**Background**

Optics and metrology laboratories have to align lenses, mirrors and instruments in all six directions while light passes through the middle. Stacked stages stand too high for this and block the beam. We need a hexapod positioner (Stewart platform): a base and a moving platform joined by six struts of variable length.

**Goals**

- Carry 50 kg, centred, with the base level.
- Move ±15 mm along each of three axes and ±2° about each, one axis at a time from the middle.
- Travel at 1.5 mm/s or faster along each axis.
- Accept commanded steps of 1 µm or finer, and return to a position from either side within 5 µm.
- Leave a clear opening of at least 300 mm through base and platform.
- Stay in place when power fails, and obey an outside stop contact.
- Take commands by USB, or by radio from a tablet.

**Constraints**

- At mid travel, no larger than 900 × 900 mm and 230 mm high. Mass 45 kg at most.
- Payloads bolt on with twelve M5 screws, equally spaced on a 360 mm circle. The base bolts down from beneath with M6.
- Supply 24 V, 90 W.
- No cable may tie the platform to the base.
- One strut must be replaceable on site without lifting the platform off.
- Indoor laboratory use, dry, 15 to 30 °C.
- 20 units a year. Parts and labour under €10,000 a unit.
- The maker is a small builder of precision machines with its own machining and assembly. Local suppliers offer casting, forging, extrusion, sheet work, moulding, heat treatment, grinding, coating and circuit boards.

## Design

**Low, wide and open in the middle**

The opening pushes everything outwards, and the height limit lays the struts over. I first need a strut length. Motor, screw, thrust bearings, two ball joints and the stroke, all in line, come to 206 mm between ball centres.

At 60° above level those struts rise 206 × sin 60° = 178 mm, and with the frames around the joints the machine is 235 mm high: over the limit. At 30° it is low, but vertical stiffness goes with the square of the sine and is half that at 45°. I take 45°. The rise is 146 mm and the height 202 mm.

The struts lie in six vertical planes, 374 mm from the centre. That leaves room for frames with a 348 mm opening.

Raising the platform 15 mm lengthens each strut from 206 to 216.9 mm, and 2° of tilt takes about 9.4 mm. I choose ±12.5 mm of stroke, with hard stops at ±13.5 mm.

Folding the motor beside the screw would shorten the strut. On the outside, though, a 51 mm motor housing beside a 45 mm barrel reaches 374 + 22.5 + 51 = 447.5 mm from the centre and uses up the 900 mm. It also puts a belt's stretch behind the encoder. The motor stays in line.

**Two frames from one drawing**

Base and platform are the same plate, one turned over and turned 60°. One drawing and one set of fixtures then serve 40 plates a year, which helps the cost. A casting would need a pattern and still most of the machining, so I mill them from 6061-T6.

Solid, each would weigh 0.210 m² × 44.5 mm × 2,700 kg/m³ = 25 kg, and two alone would break the 45 kg limit. I pocket them from one side to a 5 mm floor and leave ribs, braces and a ring round the opening. The payload holes are tapped from both faces, so the same holes hold the electronics lids in the base.

The ball sockets have to be bored in line with struts that lean at a compound angle. In a one-piece frame that means tilting a blank about 805 × 703 mm. I put the sockets in separate corner beams, 292 × 50 × 44.5 mm, which fit an angle plate. Each is held by four M6 screws and located by two dowels, one in a hole and one in a slot.

**What one strut has to do**

The payload weighs 490 N, and I estimate the top frame at 170 N. At the bottom of the travel the struts lie flattest: 660 / (6 × 0.668) = 165 N each. Sideways moves and a high centre of gravity share the load unevenly, so I rate each strut at 400 N, with a 500 N peak.

A sliding screw would hold by itself. With 1 mm lead and friction of 0.15 it is only about 20% efficient, and 400 N would take 400 × 0.001 / (2π × 0.2) = 0.32 N m. A NEMA 17 stepper at 0.8 A gives about 0.22 N m at 90 rpm. An 8 × 1 ball screw at 90% needs 0.07 N m, plus about 0.03 of drag: 0.10 N m in all, and 0.12 at the peak. Six servos would also do it, but they cost several times as much as steppers.

The price of the ball screw is that it runs back under load, so each motor carries a spring-applied brake of 0.14 N m. That holds 0.14 × 2π / 0.001 = 880 N. Brake and encoder sit on the motor's tail and reach into the hollow foot cone, where they cost little length.

Two angular-contact bearings, back to back, take the thrust, and an Oldham coupling keeps it off the motor. The encoder lies ahead of the coupling, so coupling play would go unseen. Each acetal disc is therefore picked to slide into its two hubs without play.

The ball nut sits in a bronze piston, clamped by the foot of a hollow stainless rod. A key in the piston runs in a broached groove of the barrel. Its 0.05 mm of play at 12 mm radius costs 0.05 / 12 × 1 / 2π = 0.7 µm when the strut reverses. The piston guides the rod at one end and a bronze bush at the other.

**Joints without play**

A sideways move of 15 mm swings a strut about 4°, and I allow 12°. Magnetic balls would be simple, but they let go under a pull. I use a ground, hardened Ø22 ball in a bronze seat, with a threaded bronze keeper screwed down until the play is gone and then locked. Wear is taken up the same way.

With a ball at each end the strut could spin about itself and wind up its cable. A cross pin through the lower ball, running in slots of the seat, prevents that.

**Shop work at this volume**

At 120 struts a year nothing pays for a die. Cones, barrels, caps, pistons and rods are turned from bar, motor housings are milled, and lids are laser-cut from 3 mm sheet. Only the ball studs are hardened and ground.

**Cables stay on the base**

The motors are at the lower ends, so every strut's cable lands on the base. One fourteen-core cable leaves each strut through a gland and plugs into a driver board hung under a lid in the nearest corner pocket. A harness along two long sides carries 24 V and the data bus. The controller, with USB and radio, stands on one lid. A stock 24 V desktop adapter feeds it; adapter and tablet are loose, and lie on the platform only until the machine is set up. The motor rail runs through the stop terminal, so an outside contact itself cuts the drives and lets the brakes close.

Inside each strut a magnet on the piston trips three Hall switches. Their board slides 0.8 mm each way under its screws and is set on the running strut, through three holes that are plugged afterwards.

**Putting it together, and taking one strut out**

Seats, balls, retainers and keepers go into the beams first, while a straight driver reaches the screws. Each strut is built and run on the bench, then screwed to its upper stud.

The lower stud has a plain shank, 12 mm long. A strut run in by 13.5 mm clears it by 1.5 mm. The base can therefore be set under the struts, each strut run out over its shank, and a single cone-point screw tightened from outside. A strut is changed the same way, at mid height with that corner propped. One whose motor or brake has failed can't run itself in, so its cone-point screw is taken out and the corner jacked up while the other five stay braked. Its upper ball then moves nearly in line with the strut, and 13.5 × sin 45° = 9.5 mm of lift there gives the same 1.5 mm of clearance.

**Against the brief**

- Payload 50 kg: met; unevenly shared in a sideways move, it puts under 200 N on the most loaded strut by estimate, against 400 N rated.
- Travel: met; 10.9 mm of the 12.5 mm stroke at ±15 mm, and less at ±2°. Combined moves get less.
- Speed: met; upright and level moves get at least 2.0 mm/s. A slanting move in line with one strut gets only that strut's 1.5 mm/s.
- Step: met as a command; 1 mm / (200 × 16) = 0.31 µm at the strut, under 0.5 µm at the platform.
- Return within 5 µm: to be tested. Friction in the twelve balls is one unknown and warming is the other: each degree lengthens the 89.5 mm of aluminium below a strut's thrust bearings by 89.5 × 0.023 = 2.1 µm. The drift has to be measured too, and corrected in the controller if it takes up the 5 µm.
- Opening: met, 348 mm.
- Holding without power, and the stop contact: met by the brakes and the stop loop. A wire link closes the loop until a button is fitted.
- USB and radio: met; the controller carries both.
- Size: met, 805 × 780 × 202 mm.
- Mass: about 40 kg by estimate; to be weighed.
- Interfaces: met, with twelve M5 threads on a 360 mm circle and eighteen M6 threads under the base. The upper beams' pads stand 1.5 mm above the payload face, so a wide payload plate must stay inside them.
- Supply: met by estimate. Motors 46 W, shaft work 6, brakes 18 and logic 7 make 77 W of the 90.
- No cable to the platform: met.
- Strut change on site: met; a working strut runs itself in, off its stud, and one whose motor or brake has failed is drawn off by jacking its corner 9.5 mm.
- Environment: suits a dry room. An O-ring wipes each rod, but there are no bellows. The 15 to 30 °C isn't shown yet: I still have to work out how hot the closed struts get at 30 °C, with up to 64 W going into motors and brakes, and cut current or duty if that is too hot.
- Cost: not costed; parts and labour must be priced against the €10,000 before the first batch. The repeated frame, six like struts and stock steppers serve it.

One hazard stays. The gap above each barrel closes from 17 mm at mid stroke to 3.5 mm. It is the price of the short strut, but a finger caught there meets a 400 N drive, so before release each strut must get a guard that keeps fingers out of the gap over its whole stroke and swing. That need is still missed. A stiff sleeve hung from the platform won't do. At the outer stop the gap is 30.5 mm, so the sleeve's rim lies 42.5 mm from the ball's centre, and 12° of swing shifts the barrel there by 42.5 × sin 12° = 8.8 mm to either side. The sleeve would need that much room all round, and would then open to nearly 18 mm on one side. A bellows can follow both movements, but four things have to be worked out: its folded length, its seats on barrel and retainer, a wall that a finger can't push into the gap, and a way for the spanner to the upper stud's flats when a strut is changed. The model doesn't have these guards yet.

design.py (build123d, millimetres) builds the pieces and their assembly, and ends with product, the parts list, where each made piece names the folder of its shop programs. Its other words: bodies: what moves as one, the first standing still; joins: how the copies of a body hold; joints: a tree, each at 0 in the pose drawn; stops: copies that meet at the end of a range; loops: pins that close a linkage; couples: gears, screws, belts and cables; cables: drawn only; order: each copy with the way it comes from, and how far; show: about six seconds of the product at work; prop: only held or worked on; carries: the load of its use; yearly: how many are made in a year; spec: the ratings, loads, sizes and flows of such a product; turn: leaves its place by turning; drives: what moves each axis; tools: tool points with their payload; unit: two parts of one bought reducer or screw; tolerances: datums, sizes and fits that matter, by piece. Part 1 of 3:

FILE: design.py
"""Six-strut positioner with a clear centre: two like frames, six stepper-driven screw struts, twelve ball joints."""

import math

from build123d import *


# Frames. Each lies with its flat face at z = 0, its pockets up, and one corner toward -y.
FRAME_T = 44.5
SIDE_R, CORNER_R, OPENING_D = 267, 340, 348
SIDE_CHAMFER = 10
FLOOR_T = 5
SIDE_RIM, CORNER_RIM, RING_R = 22, 12, 190
WELL_N, WELL_R, WELL_D, WELL_BOSS_D = 12, 210, 42, 55
WELL_LEDGE_D, WELL_LEDGE_DEPTH = 38, 14
CORNER_RIB_W, SIDE_RIB_W, BRACE_X, BRACE_W = 14, 36, 97, 14
POCKET_FILLET = 10
CORNERS = (0, 120, 240)
LID_R = 283
PAYLOAD_M, PAYLOAD_DEPTH = 5, 12
PAYLOAD_CIRCLES = ((180, 12), (240, 6), (LID_R, 3), (328, 3))  # radius, holes
CLIP_X, CLIP_DROP, CLIPPED_SIDES = (-150, 0, 150), 6, (-60, 180)
BRACE_CLIP_Y = -257

# Corner beams. Each lies with its inner face at y = 0.
BEAM_L, BEAM_W, BEAM_BEVEL = 292, 50, 16.5
PAD_L, PAD_W, PAD_R, PAD_H, PAD_Y = 220, 44, 18, 1.5, -24
BOLT_X, BOLT_Z, BOLT_SINK, BOLT_L = 99, (7, 37.5), 10, 55
DOWEL_D, DOWEL_L, BOLT_DEPTH, MOUNT_DEPTH, RETAINER_DEPTH, CLIP_DEPTH = 6, 20, 18, 14, 7, 7
DOWEL_TIGHT_D, DOWEL_SLIP_D, DOWEL_SLOT_L, DOWEL_DEPTH = 5.98, 6.02, 7, 11  # deep at full diameter in plate and beam, so that a dowel bottoms in neither
MOUNT_X, MOUNT_Y = (-88, 0, 88), (-10, -32)
SLOT_W, SLOTS = 5, (((13.5, -8.5), (33, -20.5)), ((50.5, -9.5), (62.5, -31)))
INSERT_X, INSERT_PITCH, INSERT_M, INSERT_L = 50.5, 11.2, 6, 8

# Strut layout
STRUT_L, STRUT_ANGLE, STRUT_PLANE_R = 206, 45, 374
STROKE, OVERTRAVEL = 12.5, 1  # each way; the limit switches trip halfway through the overtravel
TRAVEL = STROKE + OVERTRAVEL
FRAME_GAP = 110
MID_Z = PAD_H + FRAME_T + FRAME_GAP / 2
TOP_Z = MID_Z + FRAME_GAP / 2 + FRAME_T
RISE, RUN = (STRUT_L / 2 * f(math.radians(STRUT_ANGLE)) for f in (math.sin, math.cos))

# Ball joints: z along the strut from the ball's centre
FACET_Z = 4
BALL_D, BALL_PLAY, BALL_POLE = 22, 0.04, 10.8
NECK_D, NECK_Z, NECK_AF, NECK_FLAT_Z = 9, 17, 8, 12.5
STUD_M, STUD_L = 6, 11  # upper stud
SHANK_D, SHANK_PLAY, SHANK_L, SHANK_TIP_D, SHANK_TAPER_L = 6, 0.02, 12, 4, 2  # foot stud
FOOT_M, FOOT_SCREW_L, FOOT_SCREW_Z, FOOT_TIP_D = 4, 6, 24, 1  # ISO 4027
DIMPLE_DEPTH, DIMPLE_OFFSET = 2, 0.3  # the screw's point bears on the dimple's far flank: it draws the cone onto the stud's shoulder, and clocks it
FOOT_SCREW_X = DIMPLE_DEPTH - SHANK_D / 2 - DIMPLE_OFFSET - FOOT_TIP_D / 2 - FOOT_SCREW_L
FOOT_SPOT_D = 5  # a spot face, level with the screw's end, on which the drill starts square
BALL_PIN_D, BALL_PIN_L = 3, 26
SEAT_D, SEAT_Z, SEAT_SLOT_W, SEAT_SLOT_Z = 28, (-13, 5), 3.5, -4.5
SEAT_HOLE_D = 12  # its rim lies 33 degrees from the axis, and the flat on the ball's pole reaches 23 at full swing
SEAT_PLAY = 0.05  # bonded, since a press would close the slotted cup on its ball
# The keeper is screwed down until the ball has no play, and locked by a set screw: a pull goes from metal to metal, and wear can be taken up
KEEPER_M, KEEPER_PITCH, KEEPER_Z, KEEPER_THROAT_Z, KEEPER_MOUTH_D, KEEPER_SLOT = 24, 0.75, (5.3, 10.5), 8, 16, (2.5, 1.5)
KEEPER_SCREW_Z, KEEPER_SCREW_L = 8, 8
RETAINER_D, RETAINER_T, RETAINER_PCD, RETAINER_SINK = 44, 8, 35, 3.2
SWING, SPIN_PLAY = 12, 1

# Struts: z along the strut from the lower ball's centre, +x toward the machine's centre
BOX, BOX_R, BOX_BOLT = 51, 2.5, 21.5
FLANGE_T, BOX_Z = 4, (47, 108)
BLOCK_NIP = 0.3  # the bearing block stands proud of the housing, so that the barrel bears on it alone; the barrel's screws are tightened crosswise to 1.2 N m
HOUSING_Z = (BOX_Z[0], BOX_Z[1] - BLOCK_NIP)
RELIEF_W, RELIEF_L, RELIEF_RIB, RELIEF_DEPTH, RELIEF_R = 41, 51, 3, 1.5, 1.7
CAVITY, CAVITY_D, CAVITY_R, BOX_BOLT_DEPTH = 43, 54.3, 4.2, 10
CONE_D = (10, 41)
CONE_ROOM, CONE_SPIGOT_H = ((10.8, 31), (10.8, 32), (15.2, 39.3), (16.8, 41)), 1  # radius and z of the room for encoder and brake
BARREL_D, BARREL_FILLET, BARREL_SEAM_Z = (45, 35.4), 2.5, 159
BARREL_M, BARREL_END_Z, BORE_D, BORE_Z = 32, 171, 22, 124.5
CAP_D, CAP_Z, CAP_CHAMFER, CAP_HOLE_D = 36, (159.5, 177), 1.2, 12.6
ROD_D, ROD_PLAY = 12, 0.03
COVER_W, COVER_H, COVER_Z, COVER_R, COVER_CHAMFER = 27, 18, (43, 85), 3, 1.5
COVER_WALL, COVER_ROOF, COVER_M, COVER_SCREW, COVER_SINK, COVER_NOSE_W = 2.5, 4, 2.5, (9, 80.5), 5.8, 9
GLAND_M, GLAND_Z, GLAND_L, CABLE_D = 8, 76, 34, 4.8
CORE_D, BUNDLE_D, RIBBON_T = 0.8, 3.6, 0.6  # fourteen cores of 26 AWG in ETFE lie within the bundle, under a screen and a 0.45 jacket

# Drive, all inside the strut
MOTOR, MOTOR_CAP_D, MOTOR_CAP_L, MOTOR_STACK_D, MOTOR_L, MOTOR_Z = 42.3, 53.6, 8, 50, 34, 88  # NEMA 17
MOTOR_BOLT, MOTOR_PILOT_D, MOTOR_PILOT_H, SHAFT_D, SHAFT_L, SHAFT_FLAT = 15.5, 22, 2, 5, 10, 2  # NEMA 17
BRAKE_D, BRAKE_L, BRAKE_GROOVE_X, ENCODER_D, ENCODER_L = 32, 14, 12, 20, 8
BRAKE_Z = MOTOR_Z - MOTOR_L - BRAKE_L
BEARING, BEARING_PLAY, BEARING_Z = (6, 17, 6), 0.01, 106.5  # 706 angular contact
COLLAR_Z = BEARING_Z + 2 * BEARING[2]
BLOCK_FLATS, BLOCK_DIAGONAL = CAVITY - 0.2, 51.4
BLOCK_FLANGE_D, BLOCK_FLANGE_T, BLOCK_PILOT_D, BLOCK_PILOT_H, BLOCK_NOSE_D = 47, 3, 35, 3, 34
BLOCK_SHOULDER_D, BLOCK_SHOULDER_T, BLOCK_SINK, BLOCK_ROOM_D, BLOCK_KEY_D = 14, 2, 4, 17.5, 4
# The bearing cap bears on the outer rings alone: with a matched pair at its narrowest (ISO 492: 0.5 under) it still stands 0.3 off the block.
# Its four screws are tightened crosswise to 0.15 N m, and clamp with 1200 N against a pull of 500 N at most
LOCK_RECESS, LOCK_ROOF, LOCK_GAP, LOCK_HOLE_D, LOCK_M, LOCK_PCD, LOCK_DEPTH = 1, 3, 0.8, 13.5, 2.5, 28, 7
LOCK_Z, LOCK_FLAT_X = (COLLAR_Z - LOCK_RECESS, COLLAR_Z + LOCK_ROOF), 12.3
# The coupling has no play, since the encoder lies ahead of it: each disc is picked to slide into both its hubs, greased, under a finger's push
HUB_D, TONGUE_W, TONGUE_H, TONGUE_LEAD_IN, HUB_NOSE_D, HUB_NOSE_L = 16, 4, 2.5, 0.5, 9, 2.5
TONGUE_BAND, HUB_SLOT_BAND = 0.02, 0.01  # plus or minus, on their widths
MOTOR_HUB_Z, DISC_Z, SCREW_HUB_Z, DISC_HOLE_D = (90.3, 96.3), (96.4, 98.4), (98.5, BEARING_Z), 6.5
SET_SCREW_Z = (92.8, 100.8)
SCREW_D, LEAD, SCREW_Z, COLLAR_D, COLLAR_T, JOURNAL_PITCH = 8, 1, (99, 163), 9, 1.5, 0.75  # ball screw 8 x 1
# The hub is tightened to 1.5 N m by its slot, against a key in the screw's far end; its set screw bears on the plain tail
TAIL_D, TAIL_Z, SCREW_HEX, SCREW_HEX_DEPTH = 4.8, 102.5, 3, 4
NUT_D, NUT_L, NUT_KEYWAY = 14, 12, (3.1, 6.2)  # cylindrical ball nut 8 x 1; width and floor of its keyway
PISTON_L, PISTON_LIP, PISTON_HOLE_D, PISTON_SEAT_L, PISTON_RELIEF, PISTON_M, SLIDE_PLAY, PILOT_PLAY = 15, 1.5, 10.5, 10, 1.5, 18, 0.06, 0.02
PISTON_Z = LOCK_Z[1] + TRAVEL
NUT_Z = PISTON_Z + PISTON_LIP
# The ball nut's ground outside centres both the piston and the rod's skirt
ROD_SKIRT, ROD_FOOT_T, ROD_AF, ROD_FLAT_H, ROD_BORE_D, ROD_BORE_Z = 2.7, 4, 16, 2.5, 8.5, 177.5
ROD_Z, ROD_FOOT_Z = (NUT_Z + NUT_L - ROD_SKIRT, STRUT_L - NECK_Z), NUT_Z + NUT_L + ROD_FOOT_T
KEY_W, KEY_L, KEY_SEAT, KEY_FLOOR, KEYWAY_R, KEY_Z = 4, 8, (8.1, 3.97), 8.8, 13, PISTON_Z + 5.2  # DIN 6885
MAGNET_D, MAGNET_H, MAGNET_FLOOR, MAGNET_Z = 3, 2, 8.6, PISTON_Z + 6
BUSH_Z, BUSH_FLANGE_D, BUSH_BORE = (ROD_FOOT_Z + TRAVEL, 174.5), 29, 12.02  # its spigot stands in the piston's own bore
WIPER_CORD, WIPER_GROOVE_D, WIPER_GROOVE_W = 1.5, 14.4, 2
LIMIT_BOARD, LIMIT_BOARD_Z, LIMIT_SEAT_X, LIMIT_SEAT_W, LIMIT_GROOVE = (70, 7, 0.8), 125, 12.55, 7.2, (7.4, 13.5)
# The limit board slides 0.8 each way under its screws, and is set on the running strut so that both end switches trip equally far from their stops
BOARD_M, LIMIT_SCREW_Z, LIMIT_SLOT, LIMIT_LEAD_Z = 2, (93, 102), (3.8, 2.2), 120
# Three plugged holes in the housing's inner face: a 1.5 key reaches the screws through the outer two, and a 1.2 pin levers the board by its eye through the middle one
LIMIT_EYE_D, LIMIT_EYE_Z, ACCESS_M = 1.5, sum(LIMIT_SCREW_Z) / 2, 3
ACCESS_Z = (LIMIT_SCREW_Z[0], LIMIT_EYE_Z, LIMIT_SCREW_Z[1])
HALL_REACH = 2.7  # a switch trips this far, within 0.3, ahead of the magnet's south pole
HALL_PITCH = STROKE + OVERTRAVEL / 2 + HALL_REACH
LEAD_WINDOW, LEAD_WINDOW_Z, LEAD_SLOT, LEAD_GROOVE = (16, 16), 66.5, (16, 5), (8, 1.2)
LEAD_Y, LEAD_WAY_W, LEAD_WAY_X, LEAD_WAY_Z = 5, 6, 14, 106.5  # the limit board's lead crosses the block's flange here, and passes beside the access holes
STRUT_BOARD, STRUT_BOARD_Z, STRUT_BOARD_HOLE, STRUT_BOARD_HOLE_D, CORE_FIELD_Y = (21, 23, 1.6), 64, (7.5, -8.5), 2.2, 8.4  # under the cable cover
POWER_SOCKET, POWER_AT, POWER_MATED = (13.9, 4.5, 6), (0, 3), 8  # JST PH, 6-way
ENCODER_SOCKET, ENCODER_AT, LIMIT_SOCKET, LIMIT_AT, SIGNAL_MATED = (7, 2.9, 4.25), (-4.9, -2.7), (8, 2.9, 4.25), (4.4, -2.7), 6.3  # JST SH, 5-way and 6-way

# Electronics in the base corners
LID, LID_R_CORNER, BOARD_R, BOARD_HOLE_D = (132, 53, 3), 2, 2, 3.2
LID_Y = 4  # the lid and its boards lie this far inward of its screw, so that the strut plugs stand clear of its edge
LID_SLOT, LID_SLOT_AT = (14, 3), (46, -12)
LID_HOLE_D, LID_HOLES_AT = 3, ((31, -18), (45, 25))
LID_DOWEL_D, LID_DOWEL_L, LID_DOWEL_Y, LID_DOWEL_DEPTH, STANDOFF_D = 3, 10, 18, 7, 4.2
DRIVER_BOARD, DRIVER_X, STANDOFF_X, STANDOFF_Y, STANDOFF_L = (54, 52, 1.6), 37, 23, (-16.5, 20.5), 14
PLUG_DRAW, PLUG_LIFT = 7, 12  # a strut plug is drawn back, which leaves 7 for its cores before the pocket's wall, and lifted over the frame's rim
CONTROL_BOARD, CONTROL_X, CONTROL_BUS_X, SPACER_L = (104, 50, 1.6), 12, -8, 8
ACCESS_D = 9  # over the lid's screw
RADIO, RADIO_AT = (30, 38, 11), (25, 0)
# The radio is screwed on from below once the board has been reflowed, and its pins are soldered by hand on the board's back
RADIO_WAYS, RADIO_PITCH, RADIO_PIN, RADIO_PIN_X, RADIO_PIN_HOLE_D = 4, 2.54, (0.64, 0.64, 3), -11, 1  # 0.1 inch pin header
RADIO_SCREWS, RADIO_SCREW_L, RADIO_THREAD_L = ((0, -13), (0, 13)), 8, 7.5
STOP_AT, STOP_PITCH = (-37, -20.8), 2.54
PIN_PITCH, HEADER_L, HEADER_H, PLUG_IN, PLUG_OUT = 3, 9.9, 7.4, 6, 9  # Micro-Fit 3.0
STRUT_WAYS, BUS_WAYS = 14, 6
PEG_D, PEG_Y, PEG_X = 3, 4.6, {STRUT_WAYS: (-6.85, 6.85), BUS_WAYS: (0,)}  # Micro-Fit 3.0
HARNESS_D, CLIP_H = 7, 6.6
TIE_Y, TIE_Z, TIE_H = -298, 38, 4.2

TABLET, TABLET_TILT, TABLET_AT, TABLET_TURN = (250, 180, 18), 17.5, (224, 97), -59
TABLET_BODY, TABLET_LIP, SCREEN = (244, 174, 8), 2, (226, 158)
CASE_WINDOWS = (((-90, 72), (-90, -85)), ((94, 125), (-90, -26)), ((110, 125), (24, 90)))  # x and y of each opening in the case's sides
CASE_NOTCH = (28, 24)
FOLIO_T, STAND_L, STAND_Y = 4, 150, 30
SPINE_D, SPINE_AT = 20, (98, 0)
ADAPTER, ADAPTER_R, ADAPTER_Y, ADAPTER_BOOT = (108, 60, 30), 322, -38, (10, 7, 8)
LEAD_D, FERRITE_D, FERRITE_L, FERRITE_AT = 4.6, 12, 28, (-295, 46)
MAINS_PLUG, MAINS_AT, BLADE, BLADE_PITCH = (26, 22, 13), (-157, 228), (16, 1.5, 6.35), 12.7  # NEMA 1-15
JACK_D, JACK_L, RING_D, RING_L, BOOT_D, BOOT_L, JACK_AT, JACK_TURN = (2.1, 5.5), 9, 14, 7, (6, 9), 22, (-112, 192), -10

RUN_OUT, RELIEF_CUT = 2, 0.75  # thread reliefs
TAP_DRILL = {2: 1.6, 2.5: 2.05, 3: 2.5, 4: 3.3, 5: 4.2, 6: 5}
CLEAR = {2.5: 2.9, 3: 3.4, 4: 4.5, 5: 5.5, 6: 6.6}
SINK_D = {2.5: 5, 3: 6, 6: 11}
HEAD_D = {2: 3.8, 2.5: 4.5, 3: 5.5, 4: 7, 5: 8.5, 6: 10}
UP = (Align.CENTER, Align.CENTER, Align.MIN)
DOWN = (Align.CENTER, Align.CENTER, Align.MAX)


def joint_plane(side):
    """A ball joint of the corner toward -y, in the frame's coordinates: z along its strut, x toward the centre."""
    turn = 30 * side
    centre = Vector(-side * RUN, -STRUT_PLANE_R, MID_Z - RISE - PAD_H).rotate(Axis.Z, turn)
    return Plane(centre, x_dir=Vector(0, 1, 0).rotate(Axis.Z, turn), z_dir=Vector(side * RUN, 0, RISE).rotate(Axis.Z, turn))


def beam_joint_plane(side):
    return Plane(Location((0, CORNER_R, 0)) * joint_plane(side).location)


def clip_plane(side, x):
    """A harness clip's place on the chamfer of a long side: x along the side, z out of the metal."""
    middle = Vector(x, SIDE_CHAMFER - SIDE_R - CLIP_DROP, FRAME_T - CLIP_DROP)
    return Plane(middle.rotate(Axis.Z, side), x_dir=Vector(1, 0, 0).rotate(Axis.Z, side), z_dir=Vector(0, -1, 1).rotate(Axis.Z, side))


def clip_planes():
    """The harness is held along two long sides, and on the brace that it crosses at each end of them."""
    on_sides = [clip_plane(side, x) for side in CLIPPED_SIDES for x in CLIP_X]
    on_braces = [Plane(Rot(0, 0, side + 60 * end) * Location((-end * BRACE_X, BRACE_CLIP_Y, FRAME_T), (0, 0, 90))) for side in CLIPPED_SIDES for end in (-1, 1)]
    return on_sides + on_braces


def six_sided(side_r, corner_r):
    """The corners of a triangle with cut-off tips."""
    x = (side_r - corner_r / 2) / math.cos(math.radians(30))
    return [Vector(s * x, -corner_r).rotate(Axis.Z, a) for a in CORNERS for s in (-1, 1)]


def turned(points):
    """Revolves an outline of (radius, z) about z, into the part being built."""
    revolve(Plane.XZ * Face(Wire.make_polygon(points)), Axis.Z)


def tapped(m, depth):
    """Blind tapped holes at the active locations: the thread, and the tap drill's run-out below it."""
    Cylinder(m / 2, depth, align=DOWN, mode=Mode.SUBTRACT)
    Cylinder(TAP_DRILL[m] / 2, depth + m / 2, align=DOWN, mode=Mode.SUBTRACT)


def frame_pockets():
    """The four pockets at the corner toward -y."""
    with BuildSketch() as pockets:
        Polygon(*six_sided(SIDE_R - SIDE_RIM, CORNER_R - CORNER_RIM), align=None)
        Circle(RING_R, mode=Mode.SUBTRACT)
        with PolarLocations(WELL_R, WELL_N):
            Circle(WELL_BOSS_D / 2, mode=Mode.SUBTRACT)
        with PolarLocations(SIDE_R, 3, start_angle=90):
            Rectangle(CORNER_R, SIDE_RIB_W, mode=Mode.SUBTRACT)
        with Locations((0, -WELL_R)):
            Rectangle(CORNER_RIB_W, WELL_R, align=(Align.CENTER, Align.MAX), mode=Mode.SUBTRACT)
        with Locations(*[(s * BRACE_X, -RING_R) for s in (-1, 1)]):
            Rectangle(BRACE_W, WELL_R, align=(Align.CENTER, Align.MAX), mode=Mode.SUBTRACT)
    faces = [f for f in pockets.sketch.faces() if f.center().Y < -abs(f.center().X) / 2]
    return [Face(f.outer_wire().offset_2d(-POCKET_FILLET).offset_2d(POCKET_FILLET)) for f in faces]


def payload_holes():
    return [Vector(0, -r).rotate(Axis.Z, 360 * k / n) for r, n in PAYLOAD_CIRCLES for k in range(n)]


def make_frame_plate():
    with BuildPart() as plate:
        with BuildSketch():
            Polygon(*six_sided(SIDE_R, CORNER_R), align=None)
            Circle(OPENING_D / 2, mode=Mode.SUBTRACT)
        extrude(amount=FRAME_T)
        chamfer(plate.faces().sort_by(Axis.Z)[-1].edges().filter_by(GeomType.LINE).group_by(SortBy.LENGTH)[-1], SIDE_CHAMFER)
        pockets = frame_pockets()
        with BuildSketch(Plane.XY.offset(FLOOR_T)):
            with PolarLocations(0, 3):
                add(pockets)
            with PolarLocations(WELL_R, WELL_N):
                Circle(WELL_LEDGE_D / 2)
        extrude(amount=FRAME_T, mode=Mode.SUBTRACT)
        with Locations((0, 0, FRAME_T)), PolarLocations(WELL_R, WELL_N):
            Cylinder(WELL_D / 2, WELL_LEDGE_DEPTH, align=DOWN, mode=Mode.SUBTRACT)
        # Payload holes: tapped from both faces, so that the lids screw to the same holes
        with Locations(*payload_holes()):
            Cylinder(TAP_DRILL[PAYLOAD_M] / 2, FRAME_T, align=UP, mode=Mode.SUBTRACT)
            Cylinder(PAYLOAD_M / 2, PAYLOAD_DEPTH, align=UP, mode=Mode.SUBTRACT)
            with Locations((0, 0, FRAME_T)):
                Cylinder(PAYLOAD_M / 2, PAYLOAD_DEPTH, align=DOWN, mode=Mode.SUBTRACT)
        with Locations(*[Vector(0, LID_DOWEL_Y - LID_R, FRAME_T).rotate(Axis.Z, a) for a in CORNERS]):
            Cylinder(LID_DOWEL_D / 2, LID_DOWEL_DEPTH, align=DOWN, mode=Mode.SUBTRACT)
        for a in CORNERS:
            with Locations(Rot(0, 0, a) * Plane.XZ.offset(CORNER_R).location):
                with Locations(*[(s * BOLT_X, z) for s in (-1, 1) for z in BOLT_Z]):
                    tapped(6, BOLT_DEPTH)
                with Locations(*[(s * BOLT_X, FRAME_T / 2) for s in (-1, 1)]):
                    Cylinder(DOWEL_TIGHT_D / 2, DOWEL_DEPTH, align=DOWN, mode=Mode.SUBTRACT)
        with Locations(*clip_planes()):
            tapped(3, CLIP_DEPTH)
    return plate.part


def beam_outline():
    x, bevel = BEAM_L / 2, BEAM_BEVEL
    right = [(x - bevel, -BEAM_W), (x, bevel - BEAM_W), (x, -bevel), (x - bevel, 0)]
    return right + [(-px, py) for px, py in reversed(right)]


def beam_slots():
    return [[(s * x, y) for x, y in ends] for ends in SLOTS for s in (-1, 1)]


def make_corner_beam():
    with BuildPart() as beam:
        with BuildSketch():
            Polygon(*beam_outline(), align=None)
        extrude(amount=FRAME_T)
        with BuildSketch():
            with Locations((0, PAD_Y)):
                RectangleRounded(PAD_L, PAD_W, PAD_R)
        extrude(amount=-PAD_H)
        with BuildSketch(Plane.XY.offset(-PAD_H)):
            for a, b in beam_slots():
                SlotCenterPoint((Vector(a) + Vector(b)) / 2, b, SLOT_W)
        extrude(amount=FRAME_T + PAD_H, mode=Mode.SUBTRACT)
        with Locations(*[(x, y, -PAD_H) for x in MOUNT_X for y in MOUNT_Y]):
            Cylinder(TAP_DRILL[6] / 2, FRAME_T + PAD_H, align=UP, mode=Mode.SUBTRACT)
            Cylinder(3, MOUNT_DEPTH, align=UP, mode=Mode.SUBTRACT)
        with Locations(Plane.XZ.offset(BEAM_W)):
            with Locations(*[(s * BOLT_X, z) for s in (-1, 1) for z in BOLT_Z]):
                CounterBoreHole(CLEAR[6] / 2, SINK_D[6] / 2, BOLT_SINK, BEAM_W)
            with Locations((0, FRAME_T / 2)), GridLocations(2 * INSERT_X, INSERT_PITCH, 2, 3):
                tapped(INSERT_M, INSERT_L + 2)
        with BuildSketch(Plane.XZ):  # a hole and a slot, so that the dowels' pitch is free
            with Locations((BOLT_X, FRAME_T / 2)):
                Circle(DOWEL_SLIP_D / 2)
            with Locations((-BOLT_X, FRAME_T / 2)):
                SlotOverall(DOWEL_SLOT_L, DOWEL_SLIP_D)
        extrude(amount=DOWEL_DEPTH, mode=Mode.SUBTRACT)
        for side in (-1, 1):
            facet = beam_joint_plane(side).offset(FACET_Z)
            split(bisect_by=facet, keep=Keep.BOTTOM)
            with Locations(facet):
                Cylinder(SEAT_D / 2, FACET_Z - SEAT_Z[0], align=DOWN, mode=Mode.SUBTRACT)
                with PolarLocations(RETAINER_PCD / 2, 4, start_angle=45):
                    tapped(3, RETAINER_DEPTH)
    return beam.part


def ball_radius_at(z, d=BALL_D):
    return math.sqrt((d / 2) ** 2 - z ** 2)


def stud_ball():
    with BuildPart() as ball:
        Sphere((BALL_D - BALL_PLAY) / 2)
        split(bisect_by=Plane.XY.offset(-BALL_POLE))
    return ball.part


def stud_section(r, end, tip, taper):
    """Neck and shank, with a round relief under the shoulder, since the stud is quenched"""
    with BuildSketch(Plane.XZ) as section:
        Polygon((0, 0), (NECK_D / 2, 0), (NECK_D / 2, NECK_Z), (r, NECK_Z), (r, end - taper), (tip, end), (0, end), align=None)
        with Locations((STUD_M / 2 - RELIEF_CUT, NECK_Z + RUN_OUT / 2)):
            SlotOverall(NECK_D, RUN_OUT, align=(Align.MIN, Align.CENTER), mode=Mode.SUBTRACT)
    return section.sketch


def make_ball_stud():
    ball, section = stud_ball(), stud_section(STUD_M / 2, NECK_Z + STUD_L, STUD_M / 2 - 0.7, 0.7)
    with BuildPart() as stud:
        add(ball)
        revolve(section)
        with Locations(*[(0, s * (NECK_AF / 2 + 1), NECK_FLAT_Z) for s in (-1, 1)]):
            Box(NECK_D, 2, NECK_Z - NECK_FLAT_Z, align=UP, mode=Mode.SUBTRACT)
    return stud.part


def make_foot_stud():
    ball, section = stud_ball(), stud_section((SHANK_D - SHANK_PLAY) / 2, NECK_Z + SHANK_L, SHANK_TIP_D / 2, SHANK_TAPER_L)
    with BuildPart() as stud:
        add(ball)
        revolve(section)
        with Locations(Plane.YZ.offset(DIMPLE_DEPTH - SHANK_D / 2)), Locations((0, FOOT_SCREW_Z - DIMPLE_OFFSET)):
            Cone(DIMPLE_DEPTH + 0.2, 0, DIMPLE_DEPTH + 0.2, align=DOWN, mode=Mode.SUBTRACT)
        Cylinder(BALL_PIN_D / 2, BALL_D, rotation=(90, 0, 0), mode=Mode.SUBTRACT)
    return stud.part


def make_ball_retainer():
    r, top, thread = RETAINER_D / 2, FACET_Z + RETAINER_T, KEEPER_M / 2
    pilot, step = SEAT_D / 2 + 0.05, SEAT_Z[1] + 0.1
    with BuildPart() as retainer:
        turned([(pilot, FACET_Z), (r, FACET_Z), (r, top - 0.5), (r - 0.5, top), (thread, top), (thread, step), (pilot, step)])
        with Locations((0, 0, top)), PolarLocations(RETAINER_PCD / 2, 4, start_angle=45):
            CounterBoreHole(CLEAR[3] / 2, SINK_D[3] / 2, RETAINER_SINK, RETAINER_T)
        with Locations(Plane.YZ), Locations((0, KEEPER_SCREW_Z)):
            Cylinder(1.5, RETAINER_D, align=DOWN, mode=Mode.SUBTRACT)
    return retainer.part


def octagon(flats, diagonal):
    """The corners of a square with cut corners."""
    a, b = flats / 2, diagonal / math.sqrt(2) - flats / 2
    return [Vector(a, s * b).rotate(Axis.Z, turn) for turn in range(0, 360, 90) for s in (-1, 1)]


def square_flange(z):
    """The drilled flange of cone and barrel, from z up."""
    with BuildSketch(Plane.XY.offset(z)) as flange:
        RectangleRounded(BOX, BOX, BOX_R)
        with GridLocations(2 * BOX_BOLT, 2 * BOX_BOLT, 2, 2):
            Circle(CLEAR[4] / 2, mode=Mode.SUBTRACT)
    return flange.sketch


def make_foot_cone():
    low, high = BOX_Z[0] - FLANGE_T, BOX_Z[0] + CONE_SPIGOT_H
    spigot = CAVITY / 2 - 0.05
    with BuildPart() as cone:
        extrude(square_flange(low), amount=FLANGE_T)
        turned([(0, NECK_Z), (CONE_D[0] / 2, NECK_Z), (CONE_D[1] / 2, low), (spigot, low), (spigot, high - 0.3), (spigot - 0.3, high), (0, high)])
        with BuildSketch(Plane.XZ):
            bore = SHANK_D / 2
            Polygon((0, NECK_Z), (bore + 0.5, NECK_Z), (bore, NECK_Z + 0.5), (bore, CONE_ROOM[0][1]), *CONE_ROOM, (CONE_ROOM[-1][0], high), (0, high), align=None)
        revolve(mode=Mode.SUBTRACT)
        with Locations(Plane.YZ), Locations((0, FOOT_SCREW_Z)):
            Cylinder(FOOT_M / 2, BOX / 2, align=DOWN, mode=Mode.SUBTRACT)
            with Locations((0, 0, FOOT_SCREW_X)):
                Cylinder(FOOT_SPOT_D / 2, BOX / 2, align=DOWN, mode=Mode.SUBTRACT)
    return cone.part


def relief_pockets():
    """The four triangles that leave an X on a housing face."""
    with BuildSketch() as relief:
        Rectangle(RELIEF_W, RELIEF_L)
        for s in (-1, 1):
            Rectangle(2 * RELIEF_L, RELIEF_RIB, rotation=s * math.degrees(math.atan2(RELIEF_L, RELIEF_W)), mode=Mode.SUBTRACT)
        fillet(relief.vertices(), RELIEF_R)
    return relief.sketch


def motor_cavity():
    with BuildSketch() as cavity:
        Rectangle(CAVITY, CAVITY)
        Circle(CAVITY_D / 2, mode=Mode.INTERSECT)
        fillet(cavity.vertices(), CAVITY_R)
    return cavity.sketch


def lead_openings():
    """The window behind the strut board, and the slot that the leads are laid in from the open end, as (y, z) on the inner face."""
    with BuildSketch() as openings:
        with Locations((0, LEAD_WINDOW_Z)):
            RectangleRounded(*LEAD_WINDOW, 2)
        with Locations((0, BOX_Z[0])):
            RectangleRounded(LEAD_SLOT[0], 2 * LEAD_SLOT[1], 2)
    return openings.sketch


def strut_board_holes():
    return [(s * STRUT_BOARD_HOLE[0], STRUT_BOARD_HOLE[1]) for s in (-1, 1)]


def make_motor_housing():
    low, high = HOUSING_Z
    with BuildPart() as housing:
        with BuildSketch(Plane.XY.offset(low)):
            RectangleRounded(BOX, BOX, BOX_R)
            add(motor_cavity(), mode=Mode.SUBTRACT)
        extrude(amount=high - low)
        for normal in ((0, 1, 0), (-1, 0, 0), (0, -1, 0)):
            face = Plane(Vector(normal) * BOX / 2 + Vector(0, 0, (low + high) / 2), x_dir=Vector(0, 0, 1).cross(Vector(normal)), z_dir=normal)
            extrude(face * relief_pockets(), amount=-RELIEF_DEPTH, mode=Mode.SUBTRACT)
        with Locations((0, 0, high)):
            Cylinder(BLOCK_FLANGE_D / 2, BLOCK_FLANGE_T - BLOCK_NIP, align=DOWN, mode=Mode.SUBTRACT)
        with Locations((0, 0, high), Location((0, 0, low), (180, 0, 0))), GridLocations(2 * BOX_BOLT, 2 * BOX_BOLT, 2, 2):
            tapped(4, BOX_BOLT_DEPTH)
        extrude(Plane.YZ.offset(BOX / 2) * lead_openings(), amount=-6, mode=Mode.SUBTRACT)
        with BuildSketch(Plane.XY.offset(high)):  # groove for the limit board's lead
            with Locations((CAVITY / 2 + LEAD_GROOVE[1] - LEAD_GROOVE[0] / 2, LEAD_Y)):
                Circle(LEAD_GROOVE[0] / 2)
        extrude(amount=low - high, mode=Mode.SUBTRACT)
        with Locations(Plane.YZ.offset(BOX / 2)), Locations(*[(s * COVER_SCREW[0], COVER_SCREW[1]) for s in (-1, 1)]):
            Cylinder(COVER_M / 2, 6, align=DOWN, mode=Mode.SUBTRACT)
        with Locations(Plane.YZ.offset(BOX / 2)), Locations((0, STRUT_BOARD_Z)), Locations(*strut_board_holes()):
            Cylinder(BOARD_M / 2, 6, align=DOWN, mode=Mode.SUBTRACT)
        with Locations(Plane.YZ.offset(BOX / 2)), Locations(*[(0, z) for z in ACCESS_Z]):
            Cylinder(ACCESS_M / 2, 6, align=DOWN, mode=Mode.SUBTRACT)
    return housing.part


def make_barrel():
    low, foot = BOX_Z[1], BOX_Z[1] + FLANGE_T
    neck, relief = BARREL_M / 2, BARREL_M / 2 - RELIEF_CUT
    with BuildPart() as barrel:
        extrude(square_flange(low), amount=FLANGE_T)
        turned([(0, foot), (BARREL_D[0] / 2, foot), (BARREL_D[1] / 2, BARREL_SEAM_Z), (relief, BARREL_SEAM_Z), (relief, BARREL_SEAM_Z + RUN_OUT), (neck, BARREL_SEAM_Z + RUN_OUT),
                (neck, BARREL_END_Z - 0.7), (neck - 0.7, BARREL_END_Z), (0, BARREL_END_Z)])
        fillet([e for e in barrel.edges().filter_by(GeomType.CIRCLE) if abs(e.radius - BARREL_D[0] / 2) < 0.01], BARREL_FILLET)
        with BuildSketch(Plane.XZ):
            mouth = BLOCK_PILOT_D / 2
            Polygon((0, low), (mouth + 0.4, low), (mouth, low + 0.4), (mouth, BORE_Z), (BORE_D / 2 + 0.5, BORE_Z), (BORE_D / 2, BORE_Z + 0.5),
                    (BORE_D / 2, BARREL_END_Z - 0.4), (BORE_D / 2 + 0.4, BARREL_END_Z), (0, BARREL_END_Z), align=None)
        revolve(mode=Mode.SUBTRACT)
        with BuildSketch(Plane.XY.offset(BORE_Z)):  # keyway, and the limit board's groove
            Rectangle(KEYWAY_R, KEY_W + 0.05, align=(Align.MAX, Align.CENTER))
            Rectangle(LIMIT_GROOVE[1], LIMIT_GROOVE[0], align=(Align.MIN, Align.CENTER))
        extrude(amount=BARREL_END_Z - BORE_Z, mode=Mode.SUBTRACT)
    return barrel.part


def make_barrel_cap():
    (low, high), r, thread, hole, roof = CAP_Z, CAP_D / 2, BARREL_M / 2, CAP_HOLE_D / 2, BUSH_Z[1]
    with BuildPart() as cap:
        turned([(thread, low), (r - 0.4, low), (r, low + 0.4), (r, high - CAP_CHAMFER), (r - CAP_CHAMFER, high), (hole, high), (hole, roof),
                (thread + 0.2, roof), (thread + 0.2, roof - RUN_OUT), (thread, roof - RUN_OUT)])
    return cap.part


def make_rod_bush():
    (low, high), bore, spigot, r = BUSH_Z, BUSH_BORE / 2, (BORE_D - PILOT_PLAY) / 2, BUSH_FLANGE_D / 2
    groove, floor = WIPER_GROOVE_D / 2, high - WIPER_GROOVE_W
    with BuildPart() as bush:
        turned([(bore + 0.5, low), (spigot - 0.4, low), (spigot, low + 0.4), (spigot, BARREL_END_Z), (r, BARREL_END_Z), (r, high - 0.4), (r - 0.4, high),
                (groove, high), (groove, floor), (bore, floor), (bore, low + 0.5)])
    return bush.part


def cover_pocket():
    """The room in the cable cover, as (y, z): a chamber for the strut board and its plugs, and a nose under the gland."""
    low = COVER_Z[0] + COVER_WALL
    with BuildSketch() as pocket:
        with Locations((0, low)):
            Rectangle(COVER_W - 2 * COVER_WALL, STRUT_BOARD_Z + STRUT_BOARD[1] / 2 + 0.5 - low, align=(Align.CENTER, Align.MIN))
            Rectangle(COVER_NOSE_W, COVER_Z[1] - COVER_WALL - low, align=(Align.CENTER, Align.MIN))
        fillet(pocket.vertices(), 3.2)
    return pocket.sketch


def make_cable_cover():
    inner, outer = Plane.YZ.offset(BOX / 2), Plane.YZ.offset(BOX / 2 + COVER_H)
    with BuildPart() as cover:
        with BuildSketch(inner):
            with Locations((0, sum(COVER_Z) / 2)):
                RectangleRounded(COVER_W, COVER_Z[1] - COVER_Z[0], COVER_R)
        extrude(amount=COVER_H)
        chamfer(cover.faces().sort_by(Axis.X)[-1].edges(), COVER_CHAMFER)
        extrude(inner * cover_pocket(), amount=COVER_H - COVER_ROOF, mode=Mode.SUBTRACT)
        with Locations(outer):
            with Locations((0, GLAND_Z)):
                Hole(GLAND_M / 2, COVER_ROOF + 1)
            with Locations(*[(s * COVER_SCREW[0], COVER_SCREW[1]) for s in (-1, 1)]):
                CounterBoreHole(CLEAR[COVER_M] / 2, SINK_D[COVER_M] / 2, COVER_SINK, COVER_H)
    return cover.part


def standoff_places():
    return [(s * DRIVER_X + i * STANDOFF_X, y) for s in (-1, 1) for i in (-1, 1) for y in STANDOFF_Y]


def lid_slots():
    return [(s * LID_SLOT_AT[0], LID_SLOT_AT[1]) for s in (-1, 1)]


def lid_holes():
    return [(s * x, y) for x, y in LID_HOLES_AT for s in (-1, 1)]


def make_driver_lid():
    with BuildPart() as lid:
        with BuildSketch():
            with Locations((0, LID_Y)):
                RectangleRounded(LID[0], LID[1], LID_R_CORNER)
            Circle(CLEAR[PAYLOAD_M] / 2, mode=Mode.SUBTRACT)
            with Locations((0, LID_DOWEL_Y)):
                Circle(LID_DOWEL_D / 2 + 0.1, mode=Mode.SUBTRACT)
            with Locations(*standoff_places()):
                Circle(STANDOFF_D / 2, mode=Mode.SUBTRACT)
            with Locations(*lid_slots()):
                SlotOverall(*LID_SLOT, mode=Mode.SUBTRACT)
            with Locations(*lid_holes()):
                Circle(LID_HOLE_D / 2, mode=Mode.SUBTRACT)
        extrude(amount=LID[2])
    return lid.part


def make_ball_seat():
    (low, high), r, ball, hole = SEAT_Z, (SEAT_D - SEAT_PLAY) / 2, BALL_D / 2, SEAT_HOLE_D / 2
    with BuildPart() as seat:
        turned([(hole, low), (r - 0.5, low), (r, low + 1), (r, high - 0.3), (r - 0.3, high), (ball + 0.4, high), (ball, high - 0.4), (ball, 0), (hole, 0)])
        Sphere(ball, mode=Mode.SUBTRACT)
        with Locations((0, 0, SEAT_SLOT_Z)):
            Box(SEAT_SLOT_W, 2 * SEAT_D, high - SEAT_SLOT_Z, align=UP, mode=Mode.SUBTRACT)
    return seat.part


def make_ball_keeper():
    (low, high), r, throat = KEEPER_Z, KEEPER_M / 2, ball_radius_at(KEEPER_THROAT_Z)
    with BuildPart() as keeper:
        turned([(throat, low), (r - 0.5, low), (r, low + 0.5), (r, high - 0.5), (r - 0.5, high), (KEEPER_MOUTH_D / 2, high), (throat, KEEPER_THROAT_Z + 0.5)])
        Sphere(BALL_D / 2, mode=Mode.SUBTRACT)
        with Locations((0, 0, high)):  # for a tubular driver
            Box(KEEPER_SLOT[0], 2 * KEEPER_M, KEEPER_SLOT[1], align=DOWN, mode=Mode.SUBTRACT)
    return keeper.part


def make_bearing_block():
    face, top, nose, r = BOX_Z[1], LOCK_Z[0] - LOCK_GAP, BLOCK_NOSE_D / 2, BLOCK_PILOT_D / 2 - 0.03
    flange, pilot, rim = face - BLOCK_FLANGE_T, face + BLOCK_PILOT_H, BLOCK_FLANGE_D / 2 - 0.05
    seat, shoulder, room = (BEARING[1] + BEARING_PLAY) / 2, BEARING_Z - BLOCK_SHOULDER_T, BLOCK_ROOM_D / 2
    register, step = MOTOR_PILOT_D / 2 + 0.02, MOTOR_Z + MOTOR_PILOT_H + 0.3
    with BuildPart() as block:
        with BuildSketch(Plane.XY.offset(MOTOR_Z)):
            Polygon(*octagon(BLOCK_FLATS, BLOCK_DIAGONAL), align=None)
        extrude(amount=face - MOTOR_Z)
        turned([(0, flange), (rim, flange), (rim, face), (r, face), (r, pilot), (nose, pilot + 1), (nose, top - 0.4), (nose - 0.4, top), (0, top)])
        with BuildSketch(Plane.XZ):
            Polygon((0, MOTOR_Z), (register + 0.4, MOTOR_Z), (register, MOTOR_Z + 0.4), (register, step), (room, step), (room, shoulder), (BLOCK_SHOULDER_D / 2, shoulder),
                    (BLOCK_SHOULDER_D / 2, BEARING_Z), (seat, BEARING_Z), (seat, top - 0.4), (seat + 0.4, top), (0, top), align=None)
        revolve(mode=Mode.SUBTRACT)
        with Locations((0, 0, face)), GridLocations(2 * MOTOR_BOLT, 2 * MOTOR_BOLT, 2, 2):
            CounterBoreHole(CLEAR[3] / 2, SINK_D[3] / 2, BLOCK_SINK, face - MOTOR_Z)
        with Locations((0, 0, top)), PolarLocations(LOCK_PCD / 2, 4, start_angle=45):
            tapped(LOCK_M, LOCK_DEPTH)
        with Locations((LIMIT_SEAT_X, 0, MOTOR_Z)):  # seat of the limit board
            Box(BOX, LIMIT_SEAT_W, top - MOTOR_Z, align=(Align.MIN, Align.CENTER, Align.MIN), mode=Mode.SUBTRACT)
        with BuildSketch(Plane.YZ.offset(LEAD_WAY_X)):  # way for its lead
            SlotCenterPoint((LEAD_Y, top), (LEAD_Y, LEAD_WAY_Z), LEAD_WAY_W)
        extrude(amount=BOX, mode=Mode.SUBTRACT)
        with Locations(Plane.YZ), Locations(*[(0, z) for z in LIMIT_SCREW_Z]):
            Cylinder(BOARD_M / 2, BOX, align=UP, mode=Mode.SUBTRACT)
        with Locations(Plane.YZ), Locations((0, SET_SCREW_Z[1])):  # the key reaches the hub's set screw here
            Cylinder(BLOCK_KEY_D / 2, BOX, align=DOWN, mode=Mode.SUBTRACT)
    return block.part


def make_bearing_cap():
    (low, high), r, recess = LOCK_Z, BLOCK_NOSE_D / 2, BEARING[1] / 2 + 0.03
    with BuildPart() as cap:
        turned([(recess + 0.3, low), (r - 0.4, low), (r, low + 0.4), (r, high - 0.4), (r - 0.4, high), (LOCK_HOLE_D / 2, high), (LOCK_HOLE_D / 2, COLLAR_Z), (recess, COLLAR_Z), (recess, low + 0.3)])
        split(bisect_by=Plane.YZ.offset(LOCK_FLAT_X), keep=Keep.BOTTOM)  # the limit board passes here
        with Locations((0, 0, high)), PolarLocations(LOCK_PCD / 2, 4, start_angle=45):
            Hole(CLEAR[LOCK_M] / 2)
    return cap.part


def make_motor_hub():
    (low, high), r, bore = MOTOR_HUB_Z, HUB_D / 2, SHAFT_D / 2 + 0.005
    with BuildPart() as hub:
        turned([(bore + 0.3, low), (r - 0.3, low), (r, low + 0.3), (r, high - 0.3), (r - 0.3, high), (bore, high), (bore, low + 0.3)])
        with Locations((0, 0, high)):
            Box(2 * HUB_D, TONGUE_W, TONGUE_H, align=DOWN, mode=Mode.SUBTRACT)
        with Locations(Plane.XZ), Locations((0, SET_SCREW_Z[0])):
            Cylinder(1.5, HUB_D, align=DOWN, mode=Mode.SUBTRACT)
    return hub.part


def make_screw_hub():
    (low, high), r, bore, nose = SCREW_HUB_Z, HUB_D / 2, BEARING[0] / 2, HUB_NOSE_D / 2
    with BuildPart() as hub:
        turned([(bore, low), (r - 0.3, low), (r, low + 0.3), (r, high - HUB_NOSE_L - 0.3), (r - 0.3, high - HUB_NOSE_L), (nose, high - HUB_NOSE_L), (nose, high), (bore, high)])
        with Locations((0, 0, low)):
            Box(TONGUE_W, 2 * HUB_D, TONGUE_H, align=UP, mode=Mode.SUBTRACT)
        with Locations(Plane.YZ), Locations((0, SET_SCREW_Z[1])):
            Cylinder(1.5, HUB_D, align=DOWN, mode=Mode.SUBTRACT)
    return hub.part


def make_coupling_disc():
    (low, high), r, tongue = DISC_Z, HUB_D / 2, TONGUE_H - 0.2
    with BuildPart() as disc:
        with Locations((0, 0, low)):
            Cylinder(r, high - low, align=UP)
            Box(HUB_D, TONGUE_W, tongue, align=DOWN)
        with Locations((0, 0, high)):
            Box(TONGUE_W, HUB_D, tongue, align=UP)
        levels = disc.edges().group_by(Axis.Z)
        chamfer(levels[0].filter_by(Axis.X) + levels[-1].filter_by(Axis.Y), TONGUE_LEAD_IN)
        with BuildSketch(Plane.XY.offset(low - tongue)):
            Circle(r)
            Circle(DISC_HOLE_D / 2, mode=Mode.SUBTRACT)
        extrude(amount=high - low + 2 * tongue, mode=Mode.INTERSECT)
    return disc.part


def make_piston():
    low, high, r = PISTON_Z, PISTON_Z + PISTON_L, (BORE_D - SLIDE_PLAY) / 2
    seat, step, thread = (NUT_D + PILOT_PLAY) / 2, PISTON_Z + PISTON_SEAT_L, PISTON_M / 2
    with BuildPart() as piston:
        turned([(PISTON_HOLE_D / 2, low), (r - 0.5, low), (r, low + 0.5), (r, high - 0.5), (r - 0.5, high), (thread, high), (thread, step + PISTON_RELIEF), (thread + 0.2, step + PISTON_RELIEF),
                (thread + 0.2, step), (seat + 0.3, step), (seat, step - 0.3), (seat, NUT_Z), (PISTON_HOLE_D / 2, NUT_Z)])
        with BuildSketch(Plane.YZ.offset(-KEY_FLOOR)):
            with Locations((0, KEY_Z)):
                SlotOverall(*KEY_SEAT, rotation=90)
        extrude(amount=-KEY_W, mode=Mode.SUBTRACT)
        with Locations(Plane.YZ.offset(MAGNET_FLOOR)), Locations((0, MAGNET_Z)):
            Cylinder(MAGNET_D / 2 + 0.025, 2 * MAGNET_H, align=UP, mode=Mode.SUBTRACT)
        with Locations(Plane.XZ), Locations((0, KEY_Z)):  # a set screw in the ball nut's keyway
            Cylinder(1.5, BORE_D, align=DOWN, mode=Mode.SUBTRACT)
    return piston.part


def make_rod():
    (low, high), r, bore, foot = ROD_Z, (ROD_D - ROD_PLAY) / 2, ROD_BORE_D / 2, PISTON_M / 2
    seat, floor, stud = (NUT_D + PILOT_PLAY) / 2, NUT_Z + NUT_L, STUD_M / 2
    with BuildPart() as rod:
        turned([(seat + 0.3, low), (foot - 0.7, low), (foot, low + 0.7), (foot, ROD_FOOT_Z - 0.7), (foot - 0.7, ROD_FOOT_Z), (r, ROD_FOOT_Z), (r, high - 0.8), (r - 0.4, high),
                (stud + 0.3, high), (stud, high - 0.3), (stud, ROD_BORE_Z), (bore, ROD_BORE_Z), (bore, floor), (seat, floor), (seat, low + 0.3)])
        with Locations(*[(0, s * (ROD_AF / 2 + 1), ROD_FOOT_Z) for s in (-1, 1)]):
            Box(PISTON_M, 2, ROD_FLAT_H, align=DOWN, mode=Mode.SUBTRACT)
    return rod.part


def bare_board(size, holes=(), headers=(), hole_d=BOARD_HOLE_D):
    """The outline of a board. headers: (ways, x, side) of each header that is pegged to an edge."""
    with BuildSketch() as outline:
        RectangleRounded(size[0], size[1], BOARD_R)
        for hole in holes:
            with Locations(hole):
                Circle(hole_d / 2, mode=Mode.SUBTRACT)
        for ways, x, side in headers:
            with Locations(*[(x + peg, side * (size[1] / 2 - PEG_Y)) for peg in PEG_X[ways]]):
                Circle(PEG_D / 2, mode=Mode.SUBTRACT)
    return outline.sketch


def driver_holes():
    return [(i * STANDOFF_X, y - LID_Y) for i in (-1, 1) for y in STANDOFF_Y]


def control_holes():
    return [(x - CONTROL_X, y) for x in (STANDOFF_X - DRIVER_X, STANDOFF_X + DRIVER_X) for y in STANDOFF_Y]


def radio_pins():
    return [(RADIO_PIN_X, RADIO_PITCH * (k - (RADIO_WAYS - 1) / 2)) for k in range(RADIO_WAYS)]


def limit_slots():
    return [(z - LIMIT_BOARD_Z, 0) for z in LIMIT_SCREW_Z]

def make_limit_board():
    with BuildPart() as board:
        with BuildSketch():
            add(bare_board(LIMIT_BOARD))
            with Locations(*limit_slots()):
                SlotOverall(*LIMIT_SLOT, mode=Mode.SUBTRACT)
            with Locations((LIMIT_EYE_Z - LIMIT_BOARD_Z, 0)):
                Circle(LIMIT_EYE_D / 2, mode=Mode.SUBTRACT)
        extrude(amount=LIMIT_BOARD[2])
    return board.part


def make_strut_board():
    with BuildPart() as board:
        extrude(bare_board(STRUT_BOARD, strut_board_holes(), hole_d=STRUT_BOARD_HOLE_D), amount=STRUT_BOARD[2])
    return board.part


def make_driver_board():
    with BuildPart() as board:
        extrude(bare_board(DRIVER_BOARD, driver_holes(), [(STRUT_WAYS, 0, -1), (BUS_WAYS, 0, 1)]), amount=DRIVER_BOARD[2])
    return board.part


def make_controller_board():
    with BuildPart() as board:
        extrude(bare_board(CONTROL_BOARD, control_holes(), [(BUS_WAYS, CONTROL_BUS_X, 1)]), amount=CONTROL_BOARD[2])
        with Locations((-CONTROL_X, 0)):
            Hole(ACCESS_D / 2)
        with Locations(RADIO_AT):
            with Locations(*RADIO_SCREWS):
                Hole(BOARD_HOLE_D / 2)
            with Locations(*radio_pins()):
                Hole(RADIO_PIN_HOLE_D / 2)
    return board.part


# Bought parts


def hexagon(across, z):
    with BuildSketch(Plane.XY.offset(z)) as sketch:
        RegularPolygon(across / 2, 6, major_radius=False)
    return sketch.sketch


def make_cap_screw(m, length):
    r, head = m / 2, HEAD_D[m] / 2
    with BuildPart() as screw:
        turned([(0, -length), (0.77 * r, -length), (r, 0.12 * m - length), (r, 0), (head, 0), (head, 0.9 * m), (head - 0.1 * m, m), (0, m)])
        extrude(hexagon({2: 1.5, 2.5: 2, 3: 2.5}.get(m, m - 1), m), amount=-0.55 * m, mode=Mode.SUBTRACT)
    return screw.part


def make_button_screw(length):
    with BuildPart() as screw:
        turned([(0, -length), (1.15, -length), (1.5, 0.36 - length), (1.5, 0), (2.85, 0), (2.85, 0.25), (2.6, 0.66), (1.3, 1.65), (0, 1.65)])
        extrude(hexagon(2, 1.65), amount=-1.1, mode=Mode.SUBTRACT)
    return screw.part


def make_set_screw(length):
    with BuildPart() as screw:
        turned([(0, -length), (1.15, -length), (1.5, 0.36 - length), (1.5, 0), (0, 0)])
        extrude(hexagon(1.5, 0), amount=-1.56, mode=Mode.SUBTRACT)
    return screw.part


def make_pin(d, length):
    r, c = d / 2, d / 10
    with BuildPart() as pin:
        turned([(0, 0), (r - c, 0), (r, c), (r, length - c), (r - c, length), (0, length)])
    return pin.part


def make_ring(bore, d, length):
    with BuildPart() as ring:
        with BuildSketch():
            Circle(d / 2)
            Circle(bore / 2, mode=Mode.SUBTRACT)
        extrude(amount=length)
    return ring.part


def make_foot_screw():
    r, tip = FOOT_M / 2, FOOT_TIP_D / 2
    with BuildPart() as screw:
        turned([(0, -FOOT_SCREW_L), (tip, -FOOT_SCREW_L), (r, r - tip - FOOT_SCREW_L), (r, 0), (0, 0)])
        extrude(hexagon(2, 0), amount=-2.5, mode=Mode.SUBTRACT)
    return screw.part


def make_ball_screw():
    (low, high), journal, r, tail = SCREW_Z, (BEARING[0] - BEARING_PLAY) / 2, SCREW_D / 2, TAIL_D / 2
    collar = COLLAR_Z + COLLAR_T
    with BuildPart() as screw:
        turned([(0, low), (tail - 0.3, low), (tail, low + 0.3), (tail, TAIL_Z), (journal, TAIL_Z + 0.6), (journal, BEARING_Z - 0.5), (journal - 0.5, BEARING_Z - 0.5), (journal - 0.5, BEARING_Z + 0.5),
                (journal, BEARING_Z + 0.5), (journal, COLLAR_Z), (COLLAR_D / 2, COLLAR_Z), (COLLAR_D / 2, collar), (r, collar), (r, high - 0.7), (r - 0.7, high), (0, high)])
        extrude(hexagon(SCREW_HEX, high), amount=-SCREW_HEX_DEPTH, mode=Mode.SUBTRACT)
    return screw.part


def make_ball_nut():
    low, high, r, bore = NUT_Z, NUT_Z + NUT_L, NUT_D / 2, SCREW_D / 2 + 0.05
    with BuildPart() as nut:
        turned([(bore, low), (r - 0.3, low), (r, low + 0.3), (r, high - 0.3), (r - 0.3, high), (bore, high)])
        with BuildSketch(Plane.XZ.offset(-NUT_KEYWAY[1])):
            with Locations((0, KEY_Z + 1)):
                SlotOverall(6, NUT_KEYWAY[0], rotation=90)
        extrude(amount=-r, mode=Mode.SUBTRACT)
    return nut.part


def make_wiper():
    with BuildPart() as ring:
        Torus((ROD_D + WIPER_CORD) / 2, WIPER_CORD / 2)
    return ring.part


def make_key():
    with BuildPart() as key:
        with BuildSketch():
            SlotOverall(KEY_L, KEY_W, rotation=90)
        extrude(amount=KEY_W)
    return key.part


def make_motor_stator():
    with BuildPart() as stator:
        for d, z, length in ((MOTOR_STACK_D, 0, MOTOR_L), (MOTOR_CAP_D, 0, MOTOR_CAP_L), (MOTOR_CAP_D, MOTOR_CAP_L - MOTOR_L, MOTOR_CAP_L)):
            with BuildSketch(Plane.XY.offset(z)):
                Rectangle(MOTOR, MOTOR)
                Circle(d / 2, mode=Mode.INTERSECT)
            extrude(amount=-length)
        Cylinder(MOTOR_PILOT_D / 2, MOTOR_PILOT_H, align=UP)
        Cylinder(SHAFT_D / 2 + 0.03, 3 * MOTOR_L, mode=Mode.SUBTRACT)
        with Locations((0, 0, -MOTOR_L / 2)):
            Cylinder(11.2, 18.4, mode=Mode.SUBTRACT)
        with GridLocations(2 * MOTOR_BOLT, 2 * MOTOR_BOLT, 2, 2):
            Cylinder(1.5, 5, align=DOWN, mode=Mode.SUBTRACT)
    return stator.part


def make_motor_rotor():
    r, core, tail = SHAFT_D / 2, -MOTOR_L / 2, -MOTOR_L - BRAKE_L - 4
    with BuildPart() as rotor:
        turned([(0, tail), (r, tail), (r, core - 9), (11, core - 9), (11, core + 9), (r, core + 9), (r, SHAFT_L - 0.4), (r - 0.4, SHAFT_L), (0, SHAFT_L)])
        with Locations((0, SHAFT_FLAT + 1, SHAFT_L)):
            Box(SHAFT_D, 2, SHAFT_L - 3, align=DOWN, mode=Mode.SUBTRACT)
    return rotor.part


def make_motor_brake():
    r, bore = BRAKE_D / 2, SHAFT_D / 2 + 0.1
    with BuildPart() as brake:
        turned([(bore, 0), (r - 1.5, 0), (r, 1.5), (r, BRAKE_L), (bore, BRAKE_L)])
        with Locations((BRAKE_GROOVE_X, ENCODER_AT[0], 0)):  # way for the encoder's lead
            Box(r, 4, BRAKE_L - 2, align=(Align.MIN, Align.CENTER, Align.MIN), mode=Mode.SUBTRACT)
    return brake.part


def make_encoder():
    r = ENCODER_D / 2
    with BuildPart() as encoder:
        turned([(0, -ENCODER_L), (r - 1, -ENCODER_L), (r, 1 - ENCODER_L), (r, 0), (4, 0), (4, -5), (0, -5)])
    return encoder.part


def make_strain_relief():
    ribs = [point for k in range(7) for z, r in [(10 + 3.4 * k, 4.8 - 0.15 * k)] for point in ((3, z), (3, z + 1.4), (r, z + 1.4), (r, z + 3.4))]
    bore = CABLE_D / 2 + 0.1
    with BuildPart() as gland:
        turned([(bore, -COVER_ROOF), (GLAND_M / 2, -COVER_ROOF), (GLAND_M / 2, 0), (5, 0), (5, 10), *ribs, (bore, ribs[-1][1])])
        extrude(hexagon(11, 0), amount=3)
        Cylinder(bore, GLAND_L, mode=Mode.SUBTRACT)
    return gland.part


def make_lead_socket(size):
    length, width, height = size
    with BuildPart() as socket:
        Box(*size, align=UP)
        with Locations((0, 0, height)):
            Box(length - 1.2, width - 1, height - 1.5, align=DOWN, mode=Mode.SUBTRACT)
    return socket.part


def make_lead_plug(size, mated):
    """It stands as in its socket of that size."""
    length, width, height = size
    with BuildPart() as plug:
        with Locations((0, 0, height)):
            Box(length - 1.2, width - 1, height - 1.5, align=DOWN)
            Box(length, width, mated - height, align=UP)
    return plug.part


def plug_width(ways):
    return PIN_PITCH * ways / 2 + 0.85


def make_header(ways):
    """A right-angle header on z = 0, its mouth at y = 0 and facing -y."""
    with BuildPart() as header:
        Box(plug_width(ways) + 2.8, HEADER_L, HEADER_H, align=(Align.CENTER, Align.MIN, Align.MIN))
        with Locations((0, 0, HEADER_H / 2)):
            Box(plug_width(ways) - 1, PLUG_IN, HEADER_H - 1.6, align=(Align.CENTER, Align.MIN, Align.CENTER), mode=Mode.SUBTRACT)
        with Locations(*[(x, PEG_Y) for x in PEG_X[ways]]):
            Cylinder(PEG_D / 2 - 0.1, PEG_D, align=DOWN)
    return header.part


def make_plug(ways):
    with BuildPart() as plug:
        with Locations((0, 0, HEADER_H / 2)):
            Box(plug_width(ways) - 1, PLUG_IN, HEADER_H - 1.6, align=(Align.CENTER, Align.MIN, Align.CENTER))
            Box(plug_width(ways), PLUG_OUT, HEADER_H, align=(Align.CENTER, Align.MAX, Align.CENTER))
        with Locations((0, -1, HEADER_H)):
            Box(4, PLUG_OUT - 2, 2.5, align=(Align.CENTER, Align.MAX, Align.MIN))
    return plug.part


def make_spacer():
    with BuildPart() as spacer:
        extrude(hexagon(5.5, 0), amount=SPACER_L)
        Cylinder(1.5, 6, align=DOWN)
        with Locations((0, 0, SPACER_L)):
            Cylinder(1.5, 6, align=DOWN, mode=Mode.SUBTRACT)
    return spacer.part


def make_radio():
    with BuildPart() as radio:
        Box(*RADIO, align=UP)
        fillet(radio.edges().filter_by(Axis.Z), 2)
        chamfer(radio.faces().sort_by(Axis.Z)[-1].edges(), 1)
        with Locations(*RADIO_SCREWS):
            Cylinder(1.5, RADIO_THREAD_L, align=UP, mode=Mode.SUBTRACT)
    return radio.part


def make_radio_pin():
    with BuildPart() as pin:
        Box(*RADIO_PIN, align=DOWN)
        chamfer(pin.faces().sort_by(Axis.Z)[0].edges(), 0.2)
    return pin.part


def make_harness_clip():
    with BuildPart() as clip:
        Box(14, 7, 1.2, align=UP)
        with Locations((-5, 0, CLIP_H), (5, 0, CLIP_H)):
            Cylinder(HARNESS_D / 2 + 1, 3, rotation=(0, 90, 0))
            Box(3, 4, CLIP_H, align=DOWN)
            Cylinder(HARNESS_D / 2 + 0.1, 3, rotation=(0, 90, 0), mode=Mode.SUBTRACT)
        Hole(CLEAR[3] / 2, 2)
    return clip.part
